Subject: Automatic rotating arm pallet wrapper, 120 a year

We lease end-of-line packing equipment to drinks bottlers. The machines run three shifts, get knocked by forklifts and move to another plant every few years. We need an automatic wrapper with a rotating arm. The pallet stands still on its conveyor while stretch film goes round it, and a plastic top sheet is laid on under the film. Its own infeed conveyor belongs to it. We would take 120 a year. It should be a middle-priced machine, but film and stoppages cost our customers more than the purchase does.

Loads are up to 1,500 kg and 600 to 2,000 mm high with the pallet. Pallets are 1,200 x 1,000, 1,200 x 800 and 800 x 600 mm, long side along the line. We expect 50 an hour with a top sheet on each. The sheet must hang down at least 150 mm all round, and the film must grip the pallet as well as the goods. Pre-stretch must be adjustable from 200 to 300 per cent without tools.

Neighbouring conveyors carry pallets 530 mm above the floor. Film reels are 500 mm wide, 250 mm across, on a 76 mm core, and weigh 20 kg. Top sheet rolls are 2,640 mm wide, 220 mm across, and weigh 80 kg. Supply is 400 V, 50 Hz, 6.5 kW at most, with air at 6 bar. The control cabinet and fence are ours; end your leads at plugs.

The space is 7.2 m along the line, 4.6 m across and 4.8 m high. The machine may weigh 3,600 kg, and must come apart and go up again with a two-tonne forklift. Halls are dusty and wet, so IP54. It must meet EN 415-6.

We assume a normal packing machine builder: machining, sheet work, welding, painting and assembly in house, with regular suppliers of castings, mouldings, extrusions, gears, drives and electronics.

---

**What has to fit inside the circle**

The largest pallet, 1,200 x 1,000, has a corner radius of √(600² + 500²) = 781 mm. Everything on the arm must pass outside that, and everything fixed must stay clear of its sweep. My carriage's innermost point, its terminal box, passes at 965 mm, so a load has 184 mm to lean or be off centre. The carriage's outer nose sweeps 1,510 mm.

The arm could hang from one column beside the line. That column has to stand beyond the 1,510 circle, so about 525 kg of arm and carriage would hang 1.6 m out: 8 kNm at the foot, on floors I don't know. The top sheet also needs a track on both sides of the load. A four-post portal gives both, so I take that.

The top sheet could be laid at its own station upstream. With infeed and wrapping conveyors the line is already 6.33 m long. One more pallet place of 1.2 m makes 7.5 m, and I have 7.2 m. The sheet unit therefore goes inside the portal. The two left posts stand on a wide trestle, and the sheet roll lies under it, rolled in from two arms that a hoist can reach.

**Getting film onto the pallet**

The lowest film edge is at 645 mm. A 144 mm pallet on rollers at 530 has its deck at 674, so the film would lap it by only 29 mm. I can't lower the carriage much: its base plate is at 585, 48 mm above the conveyor guards. I lift the pallet instead. Five blades rise between the rollers and raise it 120 mm, which gives a lap of 149 mm. The air cylinder has a 200 mm bore: 0.0314 m² x 0.6 MPa = 18.8 kN, or 17 kN usable. The load takes 14.7 kN, leaving 2.3 kN for table and friction.

At the top, a 2,000 mm load then reaches 2,650. With 1,750 mm of lift the film's upper edge reaches 2,895.

**Turning and climbing**

At 24 rpm, film leaves at 4.4 m x 24 = 106 m/min round the largest pallet. The 100 mm fast roller gives 110 m/min at its 350 rpm, so the arm can hardly go faster. As a corner passes, the film briefly runs at 0.78 m x 2.5 rad/s = 118 m/min, and its own stretch has to bridge that. The arm's 560 kg m² reach that speed in 3 s with 470 Nm. A 2.2 kW motor through 12:1 and then 90:18 teeth gives 790 Nm, which leaves 320 Nm. The film's line never passes further from the axis than the load's corner, so that is 410 N of pull at 0.78 m.

A slewing ring carries the arm and is its gear too. It needs flat seats. The upper one is milled in a 25 mm deck that is bolted to the roof and never welded. The lower one is milled in the loose hub disc, which is then welded to the boom while bolted to a thick jig ring.

The carriage with its reel weighs about 145 kg, or 1.4 kN. The lift motor gives 2.9 kN at 175 mm/s, 5.5 kN at peak, and the carbon-cord belt is good for 6 kN. At that speed the film climbs 438 mm a turn, less than its 500 mm width. Stretching narrows the film, so the climb must follow the width measured on a load. A separate rope and arrester hold the carriage if belt or gearbox lets go.

For pre-stretch, change gears would be cheaper, but they need tools. Each roller has its own 0.55 kW motor and 4:1 belt, and the controller sets the ratio. Each gives 14.5 Nm, or 290 N at the film. A roller on a load cell measures the tension.

**Laying the sheet, closing the film**

Two trolleys on the roof beams carry hanging columns, and a gripper beam climbs these on racks. It pulls the sheet up from the roll, a knife cuts it, and the trolleys carry it over. The gripper ends 245 mm past an 800 wide load. Past a 1,000 wide one it is 145 mm, so the beam dips 160 mm and draws √(145² + 160²) = 216 mm.

The film's end is crimped between two geared jaws, welded to the load by a heated pad and cut by a hot wire. The pad's arm swings in, and a 300 mm cylinder inside it reaches narrow loads, to 190 mm from the centre line. An 800 x 600 pallet needs 300. The wire runs at 14 W, which by estimate holds it at 270 C, under the 350 C that would light the film, even if its relay sticks; that has to be measured before release.

**Conveyors**

The wrapping rollers, at 127 mm pitch, put nine or ten under a 1,200 mm pallet, up to 1.6 kN each. On the infeed, at 151 mm, seven or eight take up to 2.1 kN each. Each drive gives 70 Nm, which is 1.8 kN at the roller's surface; 1,500 kg with 5 per cent rolling drag needs 0.7 kN.

**How it is made**

At 120 a year, large castings would tie up patterns and machining for shapes that tube and plate already give. Apart from the two stainless columns, the frames are S235 tube, sawn square or mitred and welded. Flanges and lugs are cut plate; channels, legs and covers are folded sheet. Our brake folds 3 m, so each side of the 3.8 m wrapping conveyor is butted from two channels. Long rows of screws have one round hole and slots for the rest, so that welded lengths needn't match to a tenth. Gears, stubs, cones, spools and the sensing arm's bush are turned, and the gears then hobbed; shafts are sawn from bar. Rails, blocks, motors, conveyor rollers, cylinders and sensors are bought. The carriage runs on four sliding blocks, of which two float, and the sheet unit on self-aligning track rollers, so no tube needs a machined seat.

Cables climb the near post in a wire tray. An 18-way slip ring with an air passage feeds the arm, and a spiral cable feeds the carriage. Cable chains feed the gripper beam. The leads end at two keyed plugs on the near post, beside the air couplings.

**Putting it up and looking after it**

The posts are spliced at 2,860 mm. Forks enter pockets in the roof's long beams and run on into the cross tubes behind them. The order is posts and trestle, roof, deck and ring, boom and counterweights, then mast and carriage as one unit. That is set plumb, bolted, reamed and dowelled. Sheet unit, infeed, lifter, wrapping conveyor and cables follow. The film is threaded through a door that unlocks only at standstill, and the sheet's nip bar lifts out after two knobs.

**Check against the brief**

- Space: met. 6.44 m long, 4.14 m across, 4.33 m high.
- Mass: met by estimate. 2,800 kg is my budget; a sum of the parts comes nearer 3,200 kg with a full sheet roll, of 3,600 allowed.
- Two-tonne forklift: to be checked. The roof is only about half a tonne, but its middle lies 1.2 m out on the forks at 4 m height, so the truck's load chart has to confirm that lift. Common forks are 1.0 to 1.2 m long and would end at or short of that middle, where the roof can tip and slide off. The lifting instructions therefore call for 1.8 m sleeves on 1.2 m forks, which reach 0.6 m past the middle, and for the chart to be read with the sleeves' weight.
- 1,500 kg: to be tested. Lifter and drives have the force. An infeed roller takes 2.1 kN, or 2.9 kN if so heavy a load comes on an 800 mm pallet, which may lie on only five of them, so the rollers are bought for 3 kN. That leaves little for a pallet that bears unevenly, which the test has to show; if it fails, the rollers must be stronger.
- Pallet sizes and 600 to 2,000 mm: met by the sizes above. The gripper bar goes from 995 to 2,995 mm, and raised loads end at 1,250 to 2,650.
- Film on the pallet: to be tested. The lap is 149 mm on a 144 mm pallet once it is raised, less half of what the film narrows by; if it grips too little, the lifter needs more stroke.
- 50 an hour: to be tested. Pallet change 13 s (2.7 m at 13.4 m/min, and a ramp), lifter 4, carriage 18, sheet 14, sealing 7, extra turns and ramps 10: 66 s, or 54 an hour.
- Sheet overhang of 150 mm: met on these pallets, with 216 mm at the tightest side and 720 mm or more at each end. On the lowest loads those ends hang 120 to 320 mm below the pallet, which is to be tested; if the rollers catch them, I must ask you for a narrower roll. Goods bulging to 1,220 mm across would get only 35 to 55 mm on the far side, since more travel would put the columns' cross tie into the parked carriage. You have yet to say whether such goods come; if so, the tie must be redrawn.
- Pre-stretch 200 to 300 per cent: met by separate drives; the film's behaviour is to be tested.
- Roller height (530 mm), reel (500 x 250), sheet roll (2,640 x 220), voltage (400) and air (6 bar): met.
- 6.5 kW: to be tested, with the conveyors standing while the arm turns. The motors that then run are rated at 4.7 kW, or 5.9 kW drawn at 80 per cent efficiency. The seal head's 150 W and the 24 V supply's 240 W bring that to 6.3 kW, which is a thin margin; if it is exceeded, the beam has to climb more slowly.
- IP54: to be tested. The boxes are IP65. The load cell's amplifier lies under a cover with gaps round the motors, and coating alone gives a bare board no IP rating, so it is bought in a sealed IP65 box of its own. That is 35 mm high, and the belts run 77 mm above the plate that it stands on. The slip ring, motors, valves, sensors and switches have no rating listed yet and must be ordered to IP54.
- EN 415-6: to be assessed. Stop buttons, door lock and arrester switch remove torque and dump the air.
- Three shifts and forklift knocks: not shown. Guide, belt and bearing life and the posts' strength against a knock have to be worked out.
- Price: not costed.

Two more points stay open. The counterweights, 2 x 64 kg at 1.19 m, balance about half of mast and carriage; the rest pulls the roof round with about 1 kN at full speed. The long beams' butt welds bear that (19 of 33 MPa); the portal's sway is still to be calculated. And the hub's milled seat must be checked for flatness after welding.

design.py (build123d, millimetres) builds the pieces and their assembly, and ends with product, the parts list, where each made piece names the folder of its shop programs. Its other words: bodies: what moves as one, the first standing still; joins: how the copies of a body hold; joints: a tree, each at 0 in the pose drawn; stops: copies that meet at the end of a range; couples: gears, screws, belts and cables; cables: drawn only; order: each copy with the way it comes from, and how far; show: about six seconds of the product at work; stands: false if it is held, hung or bolted down; mounted: what a wall, door or bench holds; carries: the load of its use; yearly: how many are made in a year; spec: the ratings, loads, sizes and flows of such a product; drives: what moves each axis; tools: tool points with their payload; tolerances: datums, sizes and fits that matter, by piece. Part 1 of 7:

FILE: design.py
"""Automatic rotary arm pallet wrapper with infeed conveyor and internal top sheet unit."""
import math
from collections import defaultdict
from functools import cache, partial

from build123d import *


# Sheet and plate. Every cut edge is brushed to 0.3, on both sides, before folding, welding or coating
SKIN, SHEET, WEB, PLATE_6, PLATE_8, PLATE_10, PLATE_13, PLATE_16, PLATE_19, PLATE_25 = 1.52, 3.04, 4.76, 6.35, 7.94, 9.53, 12.7, 15.88, 19.05, 25.4

# Tubes: width, height, wall. Walls
POST_TUBE = (139.7, 203.2, 4)
BEAM_TUBE = (139.7, 152.4, 4.76)
SIDE_TUBE = (139.7, 152.4, 4)
BRIDGE_TUBE = (203.2, 152.4, 4)
POCKET_TUBE = (190.5, 114.3, 4.76)
KNEE_TUBE = (177.8, 127, 3)
RIB_TUBE = (50.8, 101.6, 3)
CRADLE_TUBE = (101.6, 127, 3)
SMALL_TUBE = (50.8, 50.8, 3)
BOOM_TUBE = (101.6, 203.2, 6.35)
MAST_TUBE = (177.8, 127, 4.76)
HANGER_TUBE = (101.6, 101.6, 4.76)
COLUMN_TUBE = (50.8, 76.2, 4.76)
CROSS_TUBE = (76.2, 101.6, 3)
BAR_TUBE = (38.1, 38.1, 3)
END_TUBE = (57.15, 63.5, 3)
SHAFT_D, FINDER_D, PIVOT_D, ROD_D, JOURNAL_D = 25.4, 22.225, 19.05, 15.875, 25
KEY_W, KEY_H, KEY_L, KEY_DEPTH, KEYSEAT_W = 8, 7, 32, 4, 7.97  # DIN 6885 A, for a 25 shaft; the seat is P9

# Portal
POST_W, POST_D = POST_TUBE[:2]
BEAM_W, BEAM_H = BEAM_TUBE[:2]
RIGHT_X, LEFT_X, POST_Y = 1670, -1980, 1075
ROOF_Z, SPLICE_Z = 4100, 2860
CEILING_Z = ROOF_Z - BEAM_H
BEAM_Y = POST_Y + (POST_D - BEAM_W) / 2
# A long beam's butt welds go right through the wall and are ground flush under the rail; the arm's turning works them by 19 MPa, of the 33 that they bear for good
BEAM_JOINTS = (LEFT_X + POST_W / 2, -600, 600, RIGHT_X - POST_W / 2)  # a long beam is butted from three lengths so that its windows can be milled
SIDE_L = 2 * POST_Y - POST_D
BRIDGE_X, BRIDGE_L = 430, 2 * BEAM_Y - BEAM_W
POCKET_Z, POCKET_PROUD = 4028, 15
DECK_W, DECK_L = 2 * BRIDGE_X - BRIDGE_TUBE[0], 800
DECK_SIZE, DECK_Y, DECK_BOLT_X, DECK_WINDOW = (640, 506), -73, 298, (-272, 272, -262, 240)  # the machined deck is bolted onto a welded frame
DECK_BOLT_YS = (-308, -60, 50, 160)
DECK_LOW = CEILING_Z + PLATE_10
DECK_Z = DECK_LOW + PLATE_25
FOOT_SIZE, ANCHOR_PITCH = (280, 345), (220, 285)
SPLICE_SIZE, SPLICE_BOLTS = (204, 268), (170, 234)
KNEE_DEPTH, KNEE_ANGLE = 150, 30
KNEE_AXIS = KNEE_TUBE[0] / 2 - KNEE_DEPTH
TRESTLE_Y, TRESTLE_Z = 1735, 720
TRESTLE_L = 2 * TRESTLE_Y + POST_D
TRAY_W, TRAY_H, TRAY_PITCH, TRAY_WIRE = 100, 60, 100, 5
TRAY_STAND, TRAY_EAR = 42, 70  # the near post's tray has its screws beside it
TRAYS = {"Post tray": (4100, (250, 2050, 2950, 3880)), "Rear tray": (3200, (150, 1550, 2950)), "Side tray": (1700, (250, 1550)),
         "Cross tray": (3750, (50, 1650, 2450, 3650)), "Bridge tray": (900, (150, 750))}  # length, and where the feet stand
CROSS_TRAY_Y = 640

# Slewing ring, module 5, and its pinion. Teeth and bolt circles
ARM_ANGLE = -17
RING_MODULE, RING_TEETH, PINION_TEETH = 5, 90, 18
RING_H, RING_STEP, RING_RACE_D, RING_BORE = 50, 7.6, 340, 250
PILOT, MOTOR_PILOT_D, HARD_WASHER = 3, 95, 2.5  # depth of the ring's two pilots; the gearmotor's spigot
RING_Z = DECK_LOW + PILOT - RING_STEP - RING_H
INNER_BOLT_R, OUTER_BOLT_R = 145, 195
PINION_AT, PINION_R = -45, RING_MODULE * (RING_TEETH + PINION_TEETH) / 2
PINION_BORE, PINION_H = 35, 46
BACKLASH, HOB_NOSE = 0.06, 0.25  # of the module

# Boom, counterweight and mast; u runs along the boom, v across it
HUB_D, PIPE_D, PIPE_WALL, PIPE_L = 440, 50.8, 3, 290
BOOM_TOP = RING_Z + PILOT - PLATE_25
BOOM_Z = BOOM_TOP - BOOM_TUBE[1] / 2
BOOM_TAIL, BOOM_HEAD = -1120, 900
GUSSET_US = (-105, -35, 35, 105)
WEIGHT_SIZE, WEIGHT_T, WEIGHT_Z, WEIGHT_BOLTS = (600, 350), 50.8, 3715, (150, 250)
FLANGE_SIZE, FLANGE_BOLTS = (220, 290), (170, 240)
ELBOW_U, ELBOW_T = BOOM_HEAD + 2 * PLATE_19, PLATE_10
MAST_IN, MAST_FOOT, MAST_TOP = 1085, 760, 3725
MAST_OUT, MAST_V = MAST_IN + MAST_TUBE[0], MAST_TUBE[1] / 2
ELBOW_TOP, ELBOW_CHAMFER, ELBOW_CABLES = 3893, (62, 123), (1000, 3700)
ELBOW_SPARE, MAST_PLUG_AT = ((979, 3751), (1005, 3751), (986, 3719), (1097, 3450), (1146, 3475)), (1192, 3460)  # tapped for the sensors of other options
LARGE_HOLE, SMALL_HOLE = 56, 20  # for rubber cable bushes
LIFT_U, LIFT_TOP_Z, LIFT_FOOT_Z, LIFT_TEETH = 1120, 3790, 690, 38
LIFT_TRAVEL = 1750
LIFT_PITCH, LIFT_BELT_W, LIFT_BACK, LIFT_DROP = 8, 36, 2.5, 0.8  # carbon-cord 8M belt for 6 kN of working pull
LIFT_CLAMP_SIZE, TAKE_UP, TENSION_DROP, JACK_V = (43, 240, 23), 8, 72, 40  # the clamp holds 15 teeth of each end
ARRESTER_AT, ARRESTER_D, ARRESTER_W, ARRESTER_BOLTS, ROPE_OFF, ROPE_MOUTH = (1135, 3290), 170, 70, 216, (-50, 42), 95

# Size 20 guides for unmachined seats: sliding blocks on the mast, track rollers on roof and columns; T10 belt, 32 wide
RAIL_W, RAIL_H, RAIL_PITCH, RAIL_SEAT, RAIL_RECESS = 20, 17.5, 120, 9, 9.5
BLOCK_W, BLOCK_L, BLOCK_H, BLOCK_BOLTS = 44, 76, 30, (32, 36)
STOP_SIZE, STOP_BOLTS, STOP_PAD = (40, 32), (14, 16), 10
T10_W, T10_BACK, T10_DROP = 32, 2.5, 0.93
CLAMP_SIZE, CLAMP_BOLTS, CLAMP_REACH = (38, 100, 24), (-35, 35), 15.7  # the reach is from the clamp's foot to the belt's back
MAST_RAIL_V, MAST_BLOCK_ZS = 44, (840, 1215)
BEARING_BOLTS, BEARING_H, BEARING_FOOT = 99, 36, 14  # two-bolt flange bearing PCJTY25
MOUNT_D, MOUNT_H = 20, 30  # rubber mounts and buffers, M6
SHOULDER_D, SHOULDER_L, SHOULDER_STUD = 8, 50, 11  # ISO 7379
BOX_SIZE, BOX_EARS, GLAND_H, GLAND_L, GLAND_PITCH = (120, 240, 84), 256, 62, 20, 34  # terminal boxes

# Film carriage, on the arm's u and v
BASE_Z, TOP_Z = 585, 1262
FLOOR_Z, DECK_TOP = BASE_Z + PLATE_10, TOP_Z + PLATE_10
CARRIAGE_IN, CARRIAGE_OUT, NOSE_IN, NOSE_V = 1046, 1378, 1180, -610
COVER_IN, COVER_BACK, COVER_KNEE, GUARD_VS, GUARD_WINDOW = 1080, -80, -450, (-440, 135), (-250, 1135)
HINGE_V, HINGE_ZS, HINGE_LEAF, HINGE_GAP, DOOR_OPEN = 80, (660, 1200), (6, 32, 50), 2, 110
LOCK_AT, LOCK_DROP, LOCK_REACH = (1357, -155), 18, 25
SLIDE_V, SLIDE_L, NOTCH_U, TAIL_V, COVER_R = 90, 170, 1275, 375, 14
SLOW_AT, FAST_AT = (1185, -185), (1300, -275)
SLOW_MOTOR_AT, FAST_MOTOR_AT = (1284, -165), (1245, -400)  # centres for 475 and 540 belts
IDLERS_AT = ((1315, 20), (1300, -160), (1185, -320), (1225, -585))
SENSING_AT, SENSOR_PIVOT_AT, CELL_AT = (1225, -450), (1225, -510), (1310, -470)
TIE_RODS_AT = ((1360, -535), (1360, -480), (1140, -400))
PILLARS_AT = {"slow roller": ((1105, -110), (1356, -98), (1356, -222)), "fast roller": ((1105, -337), (1356, -430), (1165, -440))}  # the first two of each also carry the cover
PILLAR_L, COVER_PILLAR_L, BELT_TAKE_UP = 100, 75, 3
MOTOR_PLATE_Z = DECK_TOP + PILLAR_L
ROLLER_D, CORE_D, CORE_WALL, CORE_Z, CORE_L, STUB_PLUG, STUB_RIM = 100, 88.9, 3, 640, 510, 12, 6
FILM_W, FILM_Z, REEL_D, REEL_CORE, REEL_AT = 500, 645, 250, 76, (1235, 240)
SPINDLE_L, CONE_HEAD, THRUST_T = 520, SHOULDER_L - 0.4, 2
IDLER_D, SENSING_L, BALL_JOINT_D = 38, 644, 22
ROLLER_SHAFT_Z, STUB_NECK = FLOOR_Z + 3, (72, 92)
HTD_W, HTD_BACK, HTD_DROP, HTD_Z, HTD_SMALL, HTD_LARGE = 15, 1.7, 0.57, 1356, 20, 80  # HTD 5M belts
HTD_HALF = HTD_W / 2 + 2.5  # over a pulley's flanges
MOTOR_D, MOTOR_L, MOTOR_PCD = 140, 272, 85  # IEC 71 B14 face
ROPING_AT, ROPING_STROKE, ROPING_BODY, SLIDER_AT, SPOOL_DROPS = (1315, -535), 80, 215, 230, (199, 134)
SLIDER_BACK, SLIDER_W, SLIDER_T, WASHER_T, SPOOL_L = 26, 36, 16, 1.6, SHOULDER_L - 0.4
AMPLIFIER_AT, AMPLIFIER_SIZE, AMPLIFIER_EARS, LEAD_HOLE = (1121, -276), (58, 64, 35), 80, (1215, -262)
AMPLIFIER_GLANDS = [Vector(47, y, 17) for y in (14, -14)]  # their mouths: to the carriage's box, and to the load cell

# Top sheet unit
TROLLEY_X, TROLLEY_TRAVEL, TROLLEY_L = -1490, 2400, 420
TROLLEY_BLOCKS, TROLLEY_RIB = (-130, 130), 195
TROLLEY_OUT, TROLLEY_IN, TROLLEY_LOW = 1195, 850, 3905
SIGN_SIZE, SIGN_Z, SIGN_STAND, SIGN_BOLTS = (590, 340), 4055, 48, (510, 270)
SHEET_BELT_Y, SHEET_TEETH, RETURN_GAP = 890, 54, 60
TROUGH_Y, TROUGH_XS, TROUGH_SIZE, CHAIN_TOP = 770, (-2030, -350), (80, 45), 4330
DUCT_L, DUCT_FOOT, DUCT_ZS, DUCT_STAND = 950, 2700, (3170, 3400), 75
DRIVE_X, RETURN_X, TRAVERSE_MOTOR_Y = 1490, -1812, -400
HANGER_X, HANGER_FOOT, STRUT_RISE, STRUT_ANGLE = -1519, 2905, 260, 30
COLUMN_X = HANGER_X - (HANGER_TUBE[0] + COLUMN_TUBE[0]) / 2
COLUMN_FOOT, COLUMN_L, COLUMN_BOLT_ZS, TAPPED_BAR_L = 1010, 2870, (2960, 3280, 3520), 950
COLUMN_FACE = COLUMN_X - COLUMN_TUBE[0] / 2
SHEET_BLOCK_ZS, SHEET_TRAVEL = (1095, 1335), 2000
TIE_Z, TIE_X, TIE_H, TIE_STRAIGHT, TIE_KNEE = 3095, -1555, 50, 550, 1020
RACK_MODULE, RACK_PINION_TEETH, RACK_W, RACK_DEPTH, RACK_TEETH = 2.5, 24, 19, 32, 270
LIFT_SHAFT_X, LIFT_SHAFT_Z, LUG_Y = -1652, 1240, 1005
CROSS_X, CROSS_Z, CROSS_L = -1778, 1216, 2400
BAR_Z, BAR_L, BAR_PAD = 995, 2820, 3
PADDLE_X, PADDLE_Z, PADDLE_LEAN, PADDLE_PITCH, PADDLE_W, PADDLES = -1775, 1100, 12.6, 400, 330, 7
GRIP_LUG_Y, GRIP_HANGER_YS, GRIP_OPEN, GRIP_ASIDE = 1395, (-1000, -200, 200, 1000), 35, 25
SQUARE, SQUARE_HOLE, SQUARE_BOLTS, SQUARE_BEARING_H = 19.05, 32, 71, 20  # the gripper's square shaft and its bearings
FINDER_L, FINDER_ROD_L, FLAG_Y, FLAG_FOOT, FLAG_L = 470, 510, -1135, 1115, 370
CRADLE_Z, CRADLE_LEG_Y, CHEEK_Y = 335, 1500, 1375
FEED_D, FEED_Z, FEED_SPREAD, ROLL_D, SHEET_W = 60, 442, 68, 220, 2640
ROLL_PLAY, FEED_BOX, FEED_BOLTS, FEED_MOTOR, FEED_MOTOR_FACE = 10, 80, 60, (90, 170), Vector(39, 0, 48)
LOADING_Y, KEEPER_X, KEEPER_L, SOCKET_Z, SOCKET_D, SOCKET_L, SOCKET_WALL = 800, -130, 260, 380, 28.575, 80, 2.5
ROLL_Z = FEED_Z + math.sqrt(((FEED_D + ROLL_D) / 2) ** 2 - FEED_SPREAD ** 2)
GUIDE_X, GUIDE_Z, GUIDE_Y, GUIDE_ROOT, GUIDE_BEND, GUIDE_WALL = -1748, 611, 1440, (80, 770), 55, 3
FILM_X, FILM_T, FILM_ROOM = GUIDE_X + SHAFT_D / 2, 0.5, 0.54  # the sheet rises along x = FILM_X
BAR_X = FILM_X + FILM_ROOM + BAR_PAD + BAR_TUBE[0] / 2
CUTTER_Y, CUTTER_Z, NIP_Z, NIP_GAP = 1540, 890, 968, 14
NIP_PLAY = 1  # at each end of the nip bar, which is lifted out by hand
KNOB_STUD, KNOB_POINT, KNOB_SEAT_D = 16, 3, 6  # a knob's 90 degree point seats in a hole of the nip bar's end plate
NIP_X, NIP_PIN_Z, NIP_KNOB_Z, NIP_L = FILM_X + FILM_ROOM + SMALL_TUBE[0] / 2, 945, 895, 2 * (CUTTER_Y - PLATE_10 - NIP_PLAY)
KNIFE_Z, KNIFE_PARK, KNIFE_STROKE, KNIFE_T, KNIFE_BOLTS = 1000, -1435, 2800, 0.6, (-14, 4)
CYLINDER_AT = Vector(FILM_X - NIP_GAP - COLUMN_TUBE[0], KNIFE_PARK, 944)
CARRIER_L, CARRIER_H, CYLINDER_EARS = 120, 52, [(-32, y) for y in (35, 935, 1865, 2765)]

# Conveyors
ROLLER_TOP, CONVEYOR_ROLLER_D, ROLLER_L = 530, 76, 1050
ROLLER_Z = ROLLER_TOP - CONVEYOR_ROLLER_D / 2
CHANNEL_X, WEB_X, CHANNEL_LOW, CHANNEL_TOP, CHANNEL_LIP = 640, 597, 320, 535, 33.5
FLANGE_X, LIP_ZS, INNER_W = 616, (CHANNEL_LOW + 23, CHANNEL_TOP - 23), 2 * (WEB_X - WEB)  # a spanner has room behind the lips
GUARD_W, WINDOW_AT, WINDOW_SIZE = 111, (603, 455), (84, 56)
SPROCKET_TEETH, CHAIN_PITCH, SPROCKET_TIP, CHAIN_XS = 12, 15.875, 34, (567, 545)  # ISO 10B chain from roller to roller
INFEED_Y, INFEED_L, INFEED_PITCH, INFEED_ROLLERS, INFEED_LEG, INFEED_CROSS = -3290, 2470, 9.5 * CHAIN_PITCH, 16, 1025, 500
WRAP_Y, WRAP_L, WRAP_PITCH, WRAP_ROLLERS, WRAP_LEG, WRAP_CROSS = -100, 1905, 8 * CHAIN_PITCH, 30, 1620, 810
GUIDE_FLANGE_X, GUIDE_FLANGE_D = 512, 124  # a pallet 1000 wide passes between them
CROSS_W, CROSS_H = 152, 76
LEG_W, LEG_D, LEG_LOW, LEG_TOP, LEG_TAPER = 152, 90, 125, 535, 26
LEG_LIP, LEG_BOLT_Y, ACCESS_D = 38, 52, 18
CROSS_BOLT_Z, CROSS_SPARE = 292, [(s * y, z) for y, z in ((LEG_BOLT_Y, 260), (15, 276)) for s in (-1, 1)]  # a cross member's ends are drilled for other legs too
FOOT_X = CHANNEL_X + 52
DRIVE_Z, HOUSING_X, HOUSING_YS, HOUSING_ZS, OUTBOARD_X, DRIVE_KEY_X = 255, 730, (-450, 200), (160, 350), 602, 580
CASE_X, CASE_Z, CASE_LIP, PAN_X = 529, 446, 26, 548  # chain case and sprocket guard
CASE_LS = {"infeed": INFEED_L / 2 - 65, "wrap": WRAP_L}
TENSIONER_SIZE, TENSIONER_Z, CHAIN_BACK = (50, 40, 36), 385, 38.2
INFEED_DRIVEN, WRAP_DRIVEN = 8, 14  # the first of the two rollers that the motor's chain turns
END_BAR_GAP = 4  # to the nearest roller
INFEED_LEAD = 8  # of its drive past the roller above, so that 54 links leave 2 of slack
PALLET_EYE_YS = [k * WRAP_PITCH for k in (-6, 6, 13)]  # between two rollers
CHANNEL_BOX_Z = 418
INFEED_TRAY_AT, INFEED_TRAY_SIZE, INFEED_TRAY_YS, TRAY_SCREW_Z = Vector(525, -4520, 348), (60, 2400, 58), (-4445, -4040, -3720, -3385, -2775), 395
HATCH_SIZE, FLAP_Y, FLAP_SIZE, BOSS_AT, BOSS_D = (96, 120), -635, (150, 450), (45, -25), 90
HOOD_Y, HOOD_SIZE = -3190, (420, 240, 60)
HOLDER_BAR, HOLDER_L, HOLDER_Z, SENSOR_ROD_L = 38.1, 173, 395, 420

# Pallet lifter under the wrapping conveyor: its blades rise between the rollers
LIFTER_BASE, LIFTER_POSTS, LIFTER_STROKE, LIFTER_BORE, LIFTER_H, LIFTER_BOLTS = (380, 460), (244, 330), 125, 200, 234, 180
GUIDE_POST_D, GUIDE_POST_TOP, GUIDE_BUSH_D, GUIDE_BUSH_L, GUIDE_FLANGE, GUIDE_BOLTS = 38, 440, 60, 148, (86, 12), 64
TABLE_SIZE, TABLE_Z, TABLE_TOP, TABLE_L = (350, 440), 270, 316, 1060
BLADES, BLADE_L, BLADE_TOP, BLADE_Y = 5, 960, ROLLER_TOP - 5, WRAP_Y + WRAP_PITCH

# Film clamp with its hot wire, and seal arm
JAW_MODULE, JAW_TEETH, JAW_Z, JAW_L, JAW_PAD = 3, 30, 585, 610, 10
JAW_Y = JAW_MODULE * JAW_TEETH / 2
CLAMP_IN, CLAMP_OUT, CLAMP_YS, CLAMP_ZS = -CHANNEL_X, -735, (-215, 200), (322, 545, 625)
JAW_BACK_EDGE, JAW_REST_Y, TONGUE = 12, 215, (9, 3, 5)  # the pads' tongue and groove: root, tip, height
JAW_GEAR_W, JAW_HUB_D, JAW_HUB_L, JAW_BOLT_R = 22, 34, 30.5, 24
SHELF_Z, WIRE_RS, WIRE_OFF, INSULATOR_L = 515, (95, 595), JAW_Y - 1, 25
WIRE_EAR, JAW_PAD_L = 9, 470  # an ear reaches so far round each insulator's stud; the pads lie between the ears
SEAL_AT, SEAL_TILT, SEAL_RISE = Vector(-800, -145, 585), 40, 140
SEAL_L, SEAL_TAIL, SEAL_NECK, SEAL_BALL = 408, 30, 42, 56
PUSHER_L, PUSHER_STROKE, PUSHER_NOSE = 400, 300, 4  # the cylinder inside the seal arm
ACTUATOR_SIZE, ACTUATOR_H, ACTUATOR_BOLTS, ACTUATOR_HUB = 96, 72, 76, 16
BUSH_D, BUSH_BORE, BUSH_RIM = 22.225, 19.15, 1.6  # flanged bush 3/4 x 7/8 inch; pressed in, its bore closes to 19.1

# The load: a 1200 x 800 pallet with four layers of 2 litre bottles
PALLET_SIZE, LAYER_H, LAYERS, BOTTLE_D = (800, 1200, 144), 356, 4, 100

# ISO metric screws: pitch, clearance hole, and the stock lengths. All on the arm, the trolleys and the drives are set with threadlocker
PITCH = {3: 0.5, 4: 0.7, 5: 0.8, 6: 1, 8: 1.25, 10: 1.5, 12: 1.75, 16: 2, 20: 2.5}
RUN_OUT = 1.6  # pitches of drilled hole under a tap
CLEARANCE = {3: 3.4, 4: 4.5, 5: 5.5, 6: 6.6, 8: 9, 10: 11, 12: 13.5, 16: 17.5}
SLOT_PLAY = 3  # each way, along a slot in a long row of screws
LENGTHS = (6, 8, 10, 12, 14, 16, 18, 20, 22, 25, 30, 35, 40, 45, 50, 55, 60, 65, 70, 80, 90, 100, 110, 120, 130, 140, 150)
CAP, BUTTON, HEX = "Cap screw", "Button screw", "Hex bolt"

UP, DOWN, RIGHT, LEFT, FAR, NEAR = (Vector(*v) for v in ((0, 0, 1), (0, 0, -1), (1, 0, 0), (-1, 0, 0), (0, 1, 0), (0, -1, 0)))
SIDES = (-1, 1)
ON_FLOOR = (Align.CENTER, Align.CENTER, Align.MIN)
HANGING = (Align.CENTER, Align.CENTER, Align.MAX)


def polar(radius, angle):
    return radius * math.cos(math.radians(angle)), radius * math.sin(math.radians(angle))


def corners(size, centre=(0, 0)):
    return [(centre[0] + i * size[0] / 2, centre[1] + k * size[1] / 2) for i in SIDES for k in SIDES]


def spaced(count, pitch):
    return [(k - (count - 1) / 2) * pitch for k in range(count)]


def rail_holes(length):
    """Where a rail's screws stand, from its start."""
    return [length / 2 + s for s in spaced((length - 30) // RAIL_PITCH + 1, RAIL_PITCH)]


def rail_length(blocks, travel):
    """A rail ends 1 inside its outer blocks, where the stops meet them."""
    return blocks[1] - blocks[0] + travel + BLOCK_L - 2


def pulley_r(teeth, pitch=10, drop=T10_DROP):
    """Radius over the teeth of a timing pulley."""
    return teeth * pitch / math.tau - drop


# Gear motors: the box across, the motor's diameter, length and offset, and the neck between flange and box
GEAR_FLANGE, HOLLOW_HUB = 13, 22
GEARMOTORS = {"Arm gearmotor": (190, 180, 420, 0, GEAR_FLANGE), "Lift gearmotor": (140, 150, 330, -15, 50), "Conveyor gearmotor": (130, 140, 260, 0, GEAR_FLANGE),
              "Traverse gearmotor": (110, 125, 270, 12, GEAR_FLANGE), "Climbing gearmotor": (110, 125, 400, 12, GEAR_FLANGE)}
MAST_RAIL_L, COLUMN_RAIL_L, ROOF_RAIL_L = rail_length(MAST_BLOCK_ZS, LIFT_TRAVEL), rail_length(SHEET_BLOCK_ZS, SHEET_TRAVEL), rail_length(TROLLEY_BLOCKS, TROLLEY_TRAVEL)
SLIDE_U = MAST_IN - BLOCK_H
LIFT_R = pulley_r(LIFT_TEETH, LIFT_PITCH, LIFT_DROP)
SHEET_BELT_Z = ROOF_Z + BLOCK_H - CLAMP_REACH - T10_BACK - pulley_r(SHEET_TEETH)


def spot(point, z=UP, x=None):
    """A place whose own z points along z. Its own y points up if z is level."""
    z = Vector(z)
    return Location(Plane(point, x_dir=x or (RIGHT if abs(z.Z) > 0.99 else UP.cross(z)), z_dir=z))


# ---------------------------------------------------------------- the assembly's book-keeping

places = defaultdict(list)  # piece: the place of each copy
holes = defaultdict(dict)  # piece: the holes that its screws and pins need, in its own coordinates
bodies = {"frame": []}
joins, joints, couples, stops, drives, cables, order, mounted = [], [], [], [], [], [], [], []


def several(value):
    return [value] if isinstance(value, str) else list(value)


def numbers(vector):
    return [round(v, 4) + 0.0 for v in vector]


class Unit:
    """A sub-assembly: where it lies, the body that it moves with, and the steps that build it."""

    def __init__(self, at=Location(), body="frame", steps=order, name=None):
        self.at, self.body, self.steps, self.name = at, body, steps, name

    def point(self, point):
        return numbers((self.at * Pos(Vector(point))).position)

    def way(self, way):
        return numbers(Vector(self.point(way)) - self.at.position)

    def on(self, body=None, at=Location()):
        """The same run of steps, for pieces on another body or at another origin."""
        return Unit(self.at * at, body or self.body, self.steps)

    def aside(self, name, body=None, at=Location()):
        """A group that is built on the bench and brought in whole."""
        return Unit(self.at * at, body or self.body, [], name)

    def step(self, copies, come, travel):
        """come: the way that the copies come from, a list of moves from their place outward, or how they are laid in place."""
        if isinstance(come, str):
            move = {"in_place": come}
        elif isinstance(come, list):
            move = {"path": [self.way(v) for v in come]}
        else:
            move = {"from": self.way(come), "travel": travel}
        self.steps.append({"put": copies, **move})

    def bring(self, unit, come=UP, travel=400):
        self.steps.append({"group": unit.name, "steps": unit.steps})
        self.step(["@" + unit.name], come, travel)

    def copy(self, piece, at):
        places[piece].append(self.at * (at if isinstance(at, Location) else Pos(Vector(at))))
        name = f"{piece}-{len(places[piece])}"
        bodies.setdefault(self.body, []).append(name)
        return name

    def put(self, piece, at, come=UP, travel=150, **joined):
        """One copy in a step of its own. weld, press, glue or clamp name the copies that it is joined to."""
        name = self.copy(piece, at)
        self.step([name], come, travel)
        joins.extend([name, other, how] for how, others in joined.items() for other in several(others))
        return name

    def pair(self, fixed, moving, at, body, come=UP, travel=150):
        """The fixed and the moving part of a bought unit."""
        names = [self.copy(fixed, at), self.on(body).copy(moving, at)]
        self.step(names, come, travel)
        return names

    def hole(self, copies, point, way, d, depth, tapped=False):
        """A hole from point, against way, in each of the copies."""
        for name in several(copies):
            piece, _, number = name.rpartition("-")
            own = Plane(places[piece][int(number) - 1].inverse() * self.at * spot(point, way))
            key = (*(round(v, 2) + 0.0 for v in (*own.origin, *own.z_dir)), d)
            if key not in holes[piece] or holes[piece][key][3] < depth:
                holes[piece][key] = (own.origin, own.z_dir, d, depth, tapped)

    def tap(self, into, point, way, d, reach):
        """into: a copy, or a function that gives the copy at the point's x."""
        self.hole(into(Vector(point).X) if callable(into) else into, point, way, d, reach + 2 * PITCH[d], tapped=True)

    def screw(self, kind, d, points, way, grip, through, into=None, reach=None, then=(), nut_then=()):
        """Screws that come from way. points lie on the face of into, or under a nut; grip is what they clamp; then and nut_then are the rest of their way out."""
        length = next(n for n in LENGTHS if n >= grip + (reach or d))
        names = []
        for point in map(Vector, points):
            names.append(self.copy(f"{kind} M{d}x{length}", spot(point + way * grip, way)))
            self.hole(through, point + way * grip, way, CLEARANCE[d], grip)
            if into:
                self.tap(into, point, way, d, length - grip)
        self.step(names, [way * (length + 5), *then] if then else way, length + 5)
        if not into:
            self.step([self.copy(f"Nut M{d}", spot(point, -way)) for point in points], [-way * (length - grip + 1.5), *nut_then] if nut_then else -way, length - grip + 5)
        return names

    def bolt(self, points, way, plate, through, nut_then, kind=HEX, then=()):
        """M10 bolts and nuts that hold a plate to a conveyor's sheet; points lie on the sheet's near face."""
        self.screw(kind, 10, [Vector(p) - way * WEB for p in points], way, plate + WEB, through, then=then, nut_then=nut_then)

    def set_screw(self, d, point, way, wall, into):
        """A set screw through a hub's wall, its tip on point."""
        length = max(n for n in LENGTHS if n <= max(wall, LENGTHS[0]))
        self.hole(into, Vector(point) + way * wall, way, d, wall + d / 3, tapped=True)
        return self.put(f"Set screw M{d}x{length}", spot(Vector(point) + way * length, way), way, wall + 5)

    def pin(self, length, point, way, through):
        """A 6 mm spring pin across a hub and its shaft."""
        self.hole(through, Vector(point) + way * (length / 2 + 2), way, 6, length + 4)
        return self.put(f"Spring pin 6x{length}", spot(point, way), way, length + 10, press=through)

    def joint(self, name, on, point, axis, kind="hinge", **more):
        """The joint has the name of the body that it moves."""
        joints.append({"name": name, "type": kind, "on": on, "moves": name, "at": self.point(point), "axis": self.way(axis), **more})

    def leg(self, *points):
        """A stretch of cable that is tied to this unit's body, by its corners."""
        return self.body, [Vector(self.point(p)) for p in points]


def couple(follows, drive, between, **how):
    couples.append({"follows": follows, "drive": drive, "between": between, **how})


def drive(joint, by, rated, peak, speed, **more):
    drives.append({"joint": joint, "by": by, "rated": rated, "peak": peak, "speed": speed, **more})


def threads(piece):
    """The tapped holes of a piece."""
    return [{"male": False, "d": d, "pitch": PITCH[d], "from": numbers(at), "to": numbers(at - way * depth)} for at, way, d, depth, tapped in holes[piece].values() if tapped]


def stud_thread(d, length):
    return {"male": True, "d": d, "pitch": PITCH[d], "from": [0, 0, 0], "to": [0, 0, -length]}


def on_face(at, pattern, z=0):
    return [(at * Pos(x, y, z)).position for x, y in pattern]


def bolt_gearmotor(unit, case, at, into):
    box = GEARMOTORS[case.rpartition("-")[0]][0]
    for point in on_face(at, corners((0.6 * box, box + 26))):
        unit.screw(CAP, 10 if box > 150 else 8, [point], Plane(at).z_dir, GEAR_FLANGE, case, into, then=[Plane(at).z_dir * (box + 60)])


def fit_gearmotor(unit, name, at, body, into):
    pair = unit.pair(name, name + " output", at, body, Plane(at).z_dir, 300)
    bolt_gearmotor(unit, pair[0], at, into)
    return pair


def pin_gearmotor(unit, pair, at, shaft):
    """Pins a hollow output to the shaft that runs through it."""
    box, *_, neck = GEARMOTORS[pair[0].rpartition("-")[0]]
    unit.pin(40, (at * Pos(0, 0, neck + box + HOLLOW_HUB / 2)).position, UP, [pair[1], shaft])


def bolt_bearing(unit, housing, at, into, then=()):
    unit.screw(BUTTON, 10, on_face(at, [(s * BEARING_BOLTS / 2, 0) for s in SIDES]), Plane(at).z_dir, BEARING_FOOT, housing, into, then=then)


def lock_bearing(unit, insert, at, shaft_d=JOURNAL_D):
    """The set screw in a bearing's inner ring."""
    unit.set_screw(6, (at * Pos(0, -shaft_d / 2, BEARING_H - 4.5)).position, -Plane(at).y_dir, 17 - shaft_d / 2, insert)


def fit_bearing(unit, at, body, into, sideways=None, piece="Flange bearing"):
    housing, insert = unit.pair(piece, piece + " insert", at, body, sideways or Plane(at).z_dir)
    bolt_bearing(unit, housing, at, into, [sideways * 150] if sideways else ())
    return insert


def fit_rail(unit, piece, length, block, into):
    """A rail along the y of its first block's place."""
    at, way = block * Pos(0, 1 - BLOCK_L / 2, 0), Plane(block).z_dir
    rail = unit.put(piece, at, way, 40)
    unit.screw(CAP, 5, on_face(at, [(0, y) for y in rail_holes(length)]), way, RAIL_SEAT, rail, into, reach=6)
    return rail


def fit_stop(unit, block, travel, into):
    """A steel stop with a rubber pad, which a block meets after that travel; -0.0 puts it just behind the block."""
    sign, way, middle = math.copysign(1, travel), Plane(block).z_dir, (0, STOP_PAD + STOP_SIZE[1] / 2)
    at = block * Pos(0, travel + sign * BLOCK_L / 2, 0) * Rot(0, 0, 90 - 90 * sign)
    stop = unit.put("End stop", at * Pos(*middle, 0), way, 80)
    unit.screw(CAP, 5, on_face(at, corners(STOP_BOLTS, middle)), way, PLATE_19, stop, into, then=[way * 50])
    return unit.put("Stop pad", at * Pos(0, 0, 12) * Rot(-90, 0, 0), way, 80, glue=stop)


def fit_earth(unit, at, into):
    """An earth wire's ring lug on a screw of its own. Gives where the wire leaves it."""
    way = Plane(at).z_dir
    lug = unit.put("Earth lug", at, way, 60)
    unit.screw(BUTTON, 5, [at.position], way, 1, lug, into)
    return Vector(unit.point((at * Pos(0, 22, 3)).position))


def bolt_block(unit, block, at, plate, thickness):
    unit.screw(BUTTON, 5, on_face(at, corners(BLOCK_BOLTS), BLOCK_H), Plane(at).z_dir, thickness, plate, block, reach=5)


def fit_box(unit, piece, at, pitch, into, come=None):
    """A bought box or sensor on two ears."""
    way = Plane(at).z_dir
    box = unit.put(piece, at, come or way, 100)
    unit.screw(CAP, 5, on_face(at, [(0, s * pitch / 2) for s in SIDES]), way, 4, box, into, reach=6)
    return box


def fit_ring_screws(unit, points, way, grip, through, ring):
    """Class 10.9 screws on hardened washers; the faces that they clamp are bare."""
    unit.step([unit.copy("Washer M12", spot(Vector(point) + way * grip, way)) for point in points], way, 20)
    unit.screw(CAP, 12, points, way, grip + HARD_WASHER, through, ring, reach=18)


def fit_stud(unit, piece, d, reach, point, way, into):
    """A bought piece that screws in by its own stud."""
    unit.tap(into, point, way, d, reach)
    return unit.put(piece, spot(point, way), way, reach + 10)


def fit_shoulder_screw(unit, point, way, into):
    unit.tap(into, point, way, 6, SHOULDER_STUD)
    unit.put("Shoulder screw", spot(point, way), way, SHOULDER_L + SHOULDER_STUD + 5)


def pin_actuator(unit, pair, at, shaft):
    unit.pin(32, (at * Pos(0, 0, ACTUATOR_H + ACTUATOR_HUB / 2)).position, Plane(at).y_dir, [pair[1], shaft])


def fit_actuator(unit, at, body, into, shaft=None, travel=120):
    """A rotary air actuator, whose hollow shaft is pinned to the pivot."""
    way = Plane(at).z_dir
    pair = unit.pair("Rotary actuator", "Rotary actuator shaft", at, body, way, travel)
    unit.screw(CAP, 6, on_face(at, corners((ACTUATOR_BOLTS, ACTUATOR_BOLTS))), way, ACTUATOR_H, pair[0], into)
    if shaft:
        pin_actuator(unit.on(body), pair, at, shaft)
    return pair


# ---------------------------------------------------------------- portal

site = Unit()


def fit_knee(unit, corner, along, post, beam):
    """A knee in the corner under a beam that leaves its post along that way."""
    at = spot(corner, along.cross(UP), along) * Rot(0, 0, 90 - KNEE_ANGLE) * Location(Plane((0, KNEE_AXIS, 0), x_dir=FAR, z_dir=RIGHT))
    return unit.put("Knee", at, (along + DOWN).normalized(), weld=[post, beam])


posts, splices = {}, {}
for side in SIDES:
    column = site.aside(f"post {side + 2}", at=Pos(RIGHT_X, side * POST_Y, 0))
    mounted.append(column.put("Foot plate", (0, 0, 0)))
    posts[RIGHT_X, side] = column.put("Post", (0, 0, PLATE_19), weld=mounted[-1])
    splices[RIGHT_X, side] = column.put("Splice plate", (0, 0, SPLICE_Z - PLATE_16), weld=posts[RIGHT_X, side])
    site.bring(column)

# The left posts stand on a trestle, under which the top sheet roll lies
trestle = site.aside("trestle", at=Pos(LEFT_X, 0, 0))
trestle_beam = trestle.put("Trestle beam", spot((0, TRESTLE_L / 2, TRESTLE_Z + BEAM_H / 2), NEAR))
trestle_legs, feed_cheeks, cutter_cheeks, socket_floors = [], [], [], []
KEEPER_Y = LOADING_Y + (PLATE_10 + SOCKET_D) / 2
for side in SIDES:
    trestle.put("Beam cap", spot((0, side * TRESTLE_L / 2, TRESTLE_Z + BEAM_H / 2), FAR * side), FAR * side, weld=trestle_beam)
    trestle_legs.append(trestle.put("Trestle leg", (0, side * TRESTLE_Y, PLATE_19), DOWN, weld=trestle_beam))
    mounted.append(trestle.put("Foot plate", (0, side * TRESTLE_Y, 0), DOWN, weld=trestle_legs[-1]))
    fit_knee(trestle, (0, side * (TRESTLE_Y - POST_D / 2), TRESTLE_Z), NEAR * side, trestle_legs[-1], trestle_beam)
    posts[LEFT_X, side] = trestle.put("Short post", (0, side * POST_Y, TRESTLE_Z + BEAM_H), weld=trestle_beam)
    splices[LEFT_X, side] = trestle.put("Splice plate", (0, side * POST_Y, SPLICE_Z - PLATE_16), weld=posts[LEFT_X, side])
    cutter_cheeks.append(trestle.put("Cutter cheek", spot((POST_W / 2, side * (CUTTER_Y + PLATE_8 / 2) + PLATE_8 / 2, CUTTER_Z), NEAR), RIGHT, weld=trestle_beam))
cradle = trestle.put("Cradle beam", spot((0, TRESTLE_Y - POST_D / 2, CRADLE_Z), NEAR), LEFT, weld=trestle_legs)
for side in SIDES:
    leg = trestle.put("Cradle leg", (0, side * CRADLE_LEG_Y, PLATE_6), DOWN, weld=cradle)
    trestle.put("Cradle foot", (0, side * CRADLE_LEG_Y, 0), DOWN, weld=leg)
    feed_cheeks.append(trestle.put("Feed cheek", spot((0, side * (CHEEK_Y + PLATE_8 / 2) + PLATE_8 / 2, CRADLE_Z + CRADLE_TUBE[1] / 2), NEAR), LEFT, weld=cradle))
    loading_arm = trestle.put("Loading arm", spot((0, side * LOADING_Y + PLATE_10 / 2, CRADLE_Z), NEAR), LEFT, weld=cradle)
    socket = trestle.put("Keeper socket", (KEEPER_X, side * KEEPER_Y, SOCKET_Z), FAR * side, weld=loading_arm)
    socket_floors.append(trestle.put("Socket floor", (KEEPER_X, side * KEEPER_Y, SOCKET_Z - SHEET), FAR * side, weld=socket))
trestle.put("Guide bar", (GUIDE_X - LEFT_X, 0, GUIDE_Z), RIGHT, weld=trestle_beam)

# The sheet rises between two tubes. An air strip holds it there from the cut until the gripper has it, and is empty while it is drawn.
# For threading, the nip bar lifts out after two knobs, whose points clamp it between them. A rodless cylinder carries the knife
cutter = trestle.on(at=Pos(-LEFT_X, 0, 0))
cutter_beam = cutter.put("Cutter beam", spot((CYLINDER_AT.X + COLUMN_TUBE[0] / 2, CUTTER_Y, NIP_Z - COLUMN_TUBE[1] / 2), NEAR), weld=cutter_cheeks)
NIP_STRIP_Z = NIP_Z - 17
cutter.put("Nip strip", spot((FILM_X - NIP_GAP, 0, NIP_STRIP_Z), RIGHT), glue=cutter_beam)
nip = cutter.aside("nip bar")
nip_bar = nip.put("Nip bar", spot((NIP_X, NIP_L / 2, NIP_Z - SMALL_TUBE[1] / 2), NEAR))
nip_plates = [nip.put("Nip plate", spot((NIP_X, side * NIP_L / 2, NIP_PIN_Z), FAR * side), FAR * side, weld=nip_bar) for side in SIDES]
for side, plate in zip(SIDES, nip_plates):
    nip.put("Dowel 10x30", spot((NIP_X, side * (CUTTER_Y + 7), NIP_PIN_Z), NEAR * side), FAR * side, 40, press=plate)
cutter.bring(nip)
for side, plate, cheek in zip(SIDES, nip_plates, cutter_cheeks):
    at = Vector(NIP_X, side * (CUTTER_Y + PLATE_8), NIP_KNOB_Z)
    cutter.tap(cheek, at, FAR * side, 8, PLATE_8)
    seat = at - FAR * side * (PLATE_8 + NIP_PLAY)
    cutter.hole(plate, seat, FAR * side, KNOB_SEAT_D, PLATE_10)
    cutter.put("Star knob", spot(seat + FAR * side * (KNOB_STUD - KNOB_POINT + (8 - KNOB_SEAT_D) / 2), FAR * side), FAR * side, 25)
cylinder_at = spot(CYLINDER_AT, LEFT, UP)
cutter_cylinder, cutter_carrier = cutter.pair("Cutter cylinder", "Cutter carrier", cylinder_at, "sheet cutter", [LEFT * 10, UP * 300])
cutter.screw(CAP, 5, on_face(cylinder_at, CYLINDER_EARS), LEFT, 4, cutter_cylinder, cutter_beam, then=[LEFT * 60])
site.bring(trestle)

# The roof is one weldment with the posts' heads, bolted on at the splices
roof = site.aside("roof")
BEAM_Z = ROOF_Z - BEAM_H / 2
deck_frame = roof.put("Deck frame", (0, 0, CEILING_Z))
bridges = [roof.put("Bridge", spot((side * BRIDGE_X, BRIDGE_L / 2, BEAM_Z), NEAR), RIGHT * side, weld=deck_frame) for side in SIDES]
long_beams, side_beams, heads = {}, {}, {}
for side in SIDES:
    roof.put("Deck rib", spot((-DECK_W / 2, side * (DECK_L + RIB_TUBE[0]) / 2, CEILING_Z + RIB_TUBE[1] / 2), RIGHT), weld=[deck_frame, *bridges])
    lengths = long_beams[side] = [roof.put("Pocket beam", spot((BEAM_JOINTS[1], side * BEAM_Y, BEAM_Z), RIGHT), FAR * side, weld=bridges)]
    for piece, x in (("Right beam", BEAM_JOINTS[2]), ("Left beam", BEAM_JOINTS[0])):
        lengths.append(roof.put(piece, spot((x, side * BEAM_Y, BEAM_Z), RIGHT), FAR * side, weld=lengths[0]))
    for x in (-BRIDGE_X, BRIDGE_X):
        roof.put("Fork pocket", spot((x, side * BRIDGE_L / 2, POCKET_Z), FAR * side), FAR * side, 200, weld=lengths[0])


def long_beam(side, x):
    """The length of a long beam that lies at x."""
    return long_beams[side][(x > BEAM_JOINTS[2]) - (x < BEAM_JOINTS[1])]


for x, inward in ((LEFT_X, RIGHT), (RIGHT_X, LEFT)):
    for side in SIDES:
        head = heads[x, side] = roof.put("Post head", (x, side * POST_Y, SPLICE_Z + PLATE_16), -inward, weld=long_beam(side, x))
        roof.put("Post cap", (x, side * POST_Y, ROOF_Z), weld=head)
        splices[x, side] = [splices[x, side], roof.put("Splice plate", (x, side * POST_Y, SPLICE_Z), DOWN, weld=head)]
        fit_knee(roof, Vector(x, side * BEAM_Y, CEILING_Z) + inward * POST_W / 2, inward, head, long_beam(side, x))
    side_beams[x] = roof.put("Side beam", spot((x, SIDE_L / 2, BEAM_Z), NEAR), travel=200, weld=[heads[x, side] for side in SIDES])
    for side in SIDES:
        fit_knee(roof, (x, side * SIDE_L / 2, CEILING_Z), NEAR * side, heads[x, side], side_beams[x])
SHAFT_LUG_Y = SHEET_BELT_Y - 60
shaft_lugs = [roof.put("Shaft lug", spot((DRIVE_X, y + PLATE_10 / 2, SHEET_BELT_Z), NEAR), LEFT, weld=side_beams[RIGHT_X]) for y in (-SHAFT_LUG_Y, SHAFT_LUG_Y)]
motor_lug = roof.put("Motor lug", spot((DRIVE_X, TRAVERSE_MOTOR_Y + PLATE_10, SHEET_BELT_Z), NEAR), LEFT, weld=side_beams[RIGHT_X])
return_lugs = {(side, k): roof.put("Return lug", spot((RETURN_X, side * SHEET_BELT_Y + k * (RETURN_GAP + PLATE_8) / 2 + PLATE_8 / 2, SHEET_BELT_Z), NEAR), RIGHT, weld=side_beams[LEFT_X]) for side in SIDES for k in SIDES}
site.bring(roof)
for (x, side), plates in splices.items():
    site.screw(HEX, 12, [(*p, SPLICE_Z - PLATE_16) for p in corners(SPLICE_BOLTS, (x, side * POST_Y))], UP, 2 * PLATE_16, plates, reach=14)


# ---------------------------------------------------------------- slewing ring and boom

# The ring's seat and pilot and the gearmotor's bore are cut in one set-up, in a deck that is never welded
deck = site.put("Bearing deck", (0, 0, DECK_LOW), travel=400)
site.screw(CAP, 10, [(side * DECK_BOLT_X, y, DECK_LOW) for side in SIDES for y in DECK_BOLT_YS], UP, PLATE_25, deck, deck_frame, reach=9)
arm = site.on("arm", Rot(0, 0, ARM_ANGLE))
site.joint("arm", "frame", (0, 0, RING_Z + RING_H / 2), UP)
ring_inner, ring_gear = site.pair("Slewing ring inner", "Slewing ring gear", Pos(0, 0, RING_Z) * Rot(0, 0, PINION_AT - 1), "arm", DOWN)
fit_ring_screws(site, [(*polar(INNER_BOLT_R, PINION_AT + 30 * k), DECK_LOW + PILOT) for k in range(1, 12)], UP, PLATE_25 - PILOT, deck, ring_inner)

# Arm drive: bevel gearmotor, pinion on the ring's outer teeth
pinion_at = Pos(*polar(PINION_R, PINION_AT), 0)
arm_motor = fit_gearmotor(site, "Arm gearmotor", pinion_at * Pos(0, 0, DECK_Z) * Rot(0, 0, 90), "arm pinion", deck)
spin = site.on("arm pinion", pinion_at * Pos(0, 0, RING_Z + 6) * Rot(0, 0, 90))
pinion = spin.put("Arm pinion", (0, 0, 0), DOWN)
washer = spin.put("Pinion washer", (0, 0, -WEB), DOWN)
spin.screw(BUTTON, 10, [(0, 0, 1)], DOWN, WEB + 1, washer, arm_motor[1], reach=18)
spin.joint("arm pinion", "frame", (0, 0, PINION_H), UP)
couple("arm pinion", "arm", [pinion, ring_gear], ratio=-RING_TEETH / PINION_TEETH)
drive("arm", arm_motor, 790, 1500, 144, brake=True)  # 560 kg m2 reach 24 rpm in 3 s, against the film's pull

HOME_AT = Vector(*polar(290, 225), DECK_LOW)
fit_box(site, "Home sensor", spot(HOME_AT, DOWN), 56, deck)  # sees the boom pass, and so checks the encoder
HOME_HOLE = HOME_AT + Vector(-45, 45)
site.put("Small bush", (HOME_HOLE.X, HOME_HOLE.Y, DECK_Z), press=deck)

boom = arm.aside("boom")
boom_tube = boom.put("Boom", spot((BOOM_TAIL, 0, BOOM_Z), RIGHT))
hub = boom.put("Hub flange", (0, 0, BOOM_TOP), weld=boom_tube)
boom.hole(boom_tube, (0, 0, BOOM_TOP), UP, 45, 2 * BOOM_TUBE[2])  # cable way
HUB_DRAINS = [(0, side * 110) for side in SIDES]  # they also hold the loose disc down for facing
for at in HUB_DRAINS:
    boom.hole(hub, (*at, BOOM_TOP + PLATE_25), UP, CLEARANCE[8], PLATE_25)
pipe = boom.put("Hub pipe", (0, 0, BOOM_TOP), travel=60, weld=hub)
for u in GUSSET_US:
    for side in SIDES:
        boom.put("Hub gusset", spot((u - side * PLATE_10 / 2, side * BOOM_TUBE[0] / 2, BOOM_TOP), RIGHT * side), FAR * side, weld=[boom_tube, hub])
tail_flange = boom.put("Tail flange", spot((BOOM_TAIL, 0, WEIGHT_Z), LEFT), LEFT, weld=boom_tube)
boom_flange = boom.put("Boom flange", spot((BOOM_HEAD, 0, BOOM_Z), RIGHT), RIGHT, weld=boom_tube)
arm.bring(boom, DOWN)
HUB_BOLT_ANGLES = [a + half for a in (24, 45, 69, 90, 111, 135, 156) for half in (0, 180)]
fit_ring_screws(arm, [(*polar(OUTER_BOLT_R, a), RING_Z) for a in HUB_BOLT_ANGLES], DOWN, PLATE_25 - PILOT, hub, ring_gear)
weights = [arm.put("Counterweight", spot((BOOM_TAIL - PLATE_16 - k * WEIGHT_T, 0, WEIGHT_Z), LEFT), LEFT) for k in range(2)]
WEIGHT_GRIP = PLATE_16 + 2 * WEIGHT_T
arm.screw(HEX, 16, [(BOOM_TAIL - WEIGHT_GRIP, v, z) for v, z in corners(WEIGHT_BOLTS, (0, WEIGHT_Z))], RIGHT, WEIGHT_GRIP, [tail_flange, *weights], reach=18)

# The slip ring rides on the hub's pipe. Its stator floats: one soft rubber stay keeps it from turning
SLIP_FOOT, SLIP_H, SLIP_STAY_R, SLIP_Z = 6, 120, 85, DECK_Z + MOUNT_H
stay = fit_stud(site, "Rubber stay", 6, 8, (-SLIP_STAY_R, 0, DECK_Z), UP, deck)
slip_stator, slip_rotor = site.pair("Slip ring", "Slip ring rotor", Pos(0, 0, SLIP_Z), "arm", travel=200)
for way in (FAR, LEFT):
    arm.set_screw(6, way * PIPE_D / 2 + UP * (SLIP_Z + SLIP_H + 10), way, 12, slip_rotor)
site.screw(CAP, 6, [(-SLIP_STAY_R, 0, SLIP_Z)], UP, SLIP_FOOT, slip_stator, stay, reach=8)
arm.put("Pipe bush", (0, 0, BOOM_TOP + PIPE_L), travel=300, press=pipe)

# ---------------------------------------------------------------- mast and lift

hung = arm.aside("mast and carriage")
mast = hung.aside("mast")
mast_tube = mast.put("Mast", ((MAST_IN + MAST_OUT) / 2, 0, MAST_FOOT))
elbow_cheeks, foot_cheeks = [], []

for side, name in zip(SIDES, ("Bearing cheek", "Motor cheek")):
    elbow_cheeks.append(mast.put(name, spot((LIFT_U, side * (MAST_V + ELBOW_T / 2) + ELBOW_T / 2, LIFT_TOP_Z), NEAR), FAR * side, weld=mast_tube))
    foot_cheeks.append(mast.put("Foot cheek", spot((LIFT_U, side * (MAST_V + PLATE_8 / 2) + PLATE_8 / 2, LIFT_FOOT_Z), NEAR), FAR * side, weld=mast_tube))
LIMITS_AT = [Vector(1155, MAST_V + PLATE_8, 716), Vector(MAST_OUT - 50, MAST_V + PLATE_8, TOP_Z + LIFT_TRAVEL - 60)]  # they see the slide's flange near each end
sensor_pad = mast.put("Sensor pad", spot(LIMITS_AT[1] + NEAR * PLATE_8, FAR), FAR, weld=mast_tube)
elbow_flange = mast.put("Elbow flange", spot((BOOM_HEAD + PLATE_19, 0, BOOM_Z), RIGHT), LEFT, weld=elbow_cheeks)
tension_bar = mast.put("Tension bar", (LIFT_U, 0, LIFT_FOOT_Z - TENSION_DROP), DOWN, weld=foot_cheeks)
arrester_pad = mast.put("Arrester pad", spot((ARRESTER_AT[0], MAST_V, ARRESTER_AT[1]), FAR), FAR, weld=mast_tube)
hung.bring(mast)
for u, z in ELBOW_SPARE:
    hung.tap(elbow_cheeks[0], (u, -MAST_V - ELBOW_T, z), NEAR, 6, ELBOW_T)
hung.screw(BUTTON, 8, [(MAST_PLUG_AT[0], -MAST_V, MAST_PLUG_AT[1])], NEAR, 0, [], mast_tube)
hung.put("Large bush", spot((ELBOW_CABLES[0], MAST_V + ELBOW_T, ELBOW_CABLES[1]), FAR), FAR, 20, press=elbow_cheeks[1])
hung.put("Large bush", spot((ELBOW_U, 0, BOOM_Z - 30), RIGHT), [RIGHT * 20, UP * 300], press=elbow_flange)
mast_places = [spot((MAST_IN, side * MAST_RAIL_V, z), LEFT) for z in MAST_BLOCK_ZS for side in SIDES]
for at in mast_places[:2]:
    fit_rail(hung, "Mast rail", MAST_RAIL_L, at, mast_tube)
top_stops = [fit_stop(hung, at, LIFT_TRAVEL, mast_tube) for at in mast_places[2:]]
for at, seat in zip(LIMITS_AT, (foot_cheeks[1], sensor_pad)):
    fit_box(hung, "Limit sensor", spot(at, FAR), 52, seat)

lift_pulley = hung.on("lift pulley").put("Lift pulley", spot((LIFT_U, 0, LIFT_TOP_Z), FAR))
lift_motor = fit_gearmotor(hung, "Lift gearmotor", spot((LIFT_U, MAST_V + ELBOW_T, LIFT_TOP_Z), FAR), "lift pulley", elbow_cheeks[1])
hung.on("lift pulley").set_screw(8, (LIFT_U, 32, LIFT_TOP_Z + JOURNAL_D / 2), UP, 12.5, lift_pulley)
at = spot((LIFT_U, -MAST_V - ELBOW_T, LIFT_TOP_Z), NEAR) * Rot(0, 0, -50)
lock_bearing(hung.on("lift pulley"), fit_bearing(hung, at, "lift pulley", elbow_cheeks[0]), at)
hung.joint("lift pulley", "arm", (LIFT_U, -MAST_V, LIFT_TOP_Z), FAR)
# Two jack screws draw the idler down its slots to tension the belt; the axle's screws then lock it
foot_axle, foot_pulley = hung.pair("Lift idler axle", "Lift idler", spot((LIFT_U, 0, LIFT_FOOT_Z), FAR), "lift idler", LEFT)
hung.screw(CAP, 6, [(LIFT_U, side * JACK_V, LIFT_FOOT_Z - 10) for side in SIDES], DOWN, TENSION_DROP - 10, tension_bar, foot_axle, reach=18)
for side in SIDES:
    hung.screw(BUTTON, 10, [(LIFT_U, side * MAST_V, LIFT_FOOT_Z)], FAR * side, PLATE_8, [], foot_axle)
hung.joint("lift idler", "arm", (LIFT_U, 0, LIFT_FOOT_Z), FAR)

# Should belt, clamp or gearbox let go, an arrester's own steel rope stops the carriage within 100
at = spot((ARRESTER_AT[0], MAST_V + PLATE_16, ARRESTER_AT[1]), FAR)
arrester = hung.put("Fall arrester", at, FAR)
hung.screw(CAP, 12, on_face(at, [(0, s * ARRESTER_BOLTS / 2) for s in SIDES]), FAR, 10, arrester, arrester_pad, reach=14)

# ---------------------------------------------------------------- film carriage

carriage = hung.aside("carriage", "lift")
chassis = carriage.aside("carriage chassis")
base = chassis.put("Carriage base", (NOTCH_U, 0, BASE_Z))
slide = chassis.put("Carriage slide", (SLIDE_U, 0, FLOOR_Z), weld=base)
LUG_AT = (1185, -SLIDE_V - PLATE_6 - 16)
lug = chassis.put("Slide lug", (*LUG_AT, TOP_Z - PLATE_13), NEAR, weld=slide)
ANCHOR_AT = Vector(ARRESTER_AT[0] + ROPE_OFF[0], MAST_V + PLATE_16 + ROPE_OFF[1], TOP_Z - 30)
anchor_lug = chassis.put("Anchor lug", ANCHOR_AT + DOWN * PLATE_19, FAR, weld=slide)
CARRIAGE_BOX_AT = Vector(SLIDE_U - PLATE_6, 0, TOP_Z + 80)  # above the film
box_bracket = chassis.put("Box bracket", spot(CARRIAGE_BOX_AT, RIGHT), weld=slide)
carriage.bring(chassis)
fit_stud(carriage, "Eye bolt", 12, 18, ANCHOR_AT, UP, anchor_lug)
# The blocks of one rail float, so that the two rails need not be parallel
mast_blocks = [carriage.put(piece, at, RIGHT, 250) for piece, at in zip(("Floating block", "Sliding block") * 2, mast_places)]
for block, at in zip(mast_blocks, mast_places):
    bolt_block(carriage, block, at, slide, PLATE_6)

# Pre-stretch rollers: a steel core with a polyurethane sleeve, bonded to two turned stubs. One straight shaft runs through them, and nothing is welded
STRETCH = (("slow roller", SLOW_AT, SLOW_MOTOR_AT, 0), ("fast roller", FAST_AT, FAST_MOTOR_AT, 90))
roller_shafts = {}
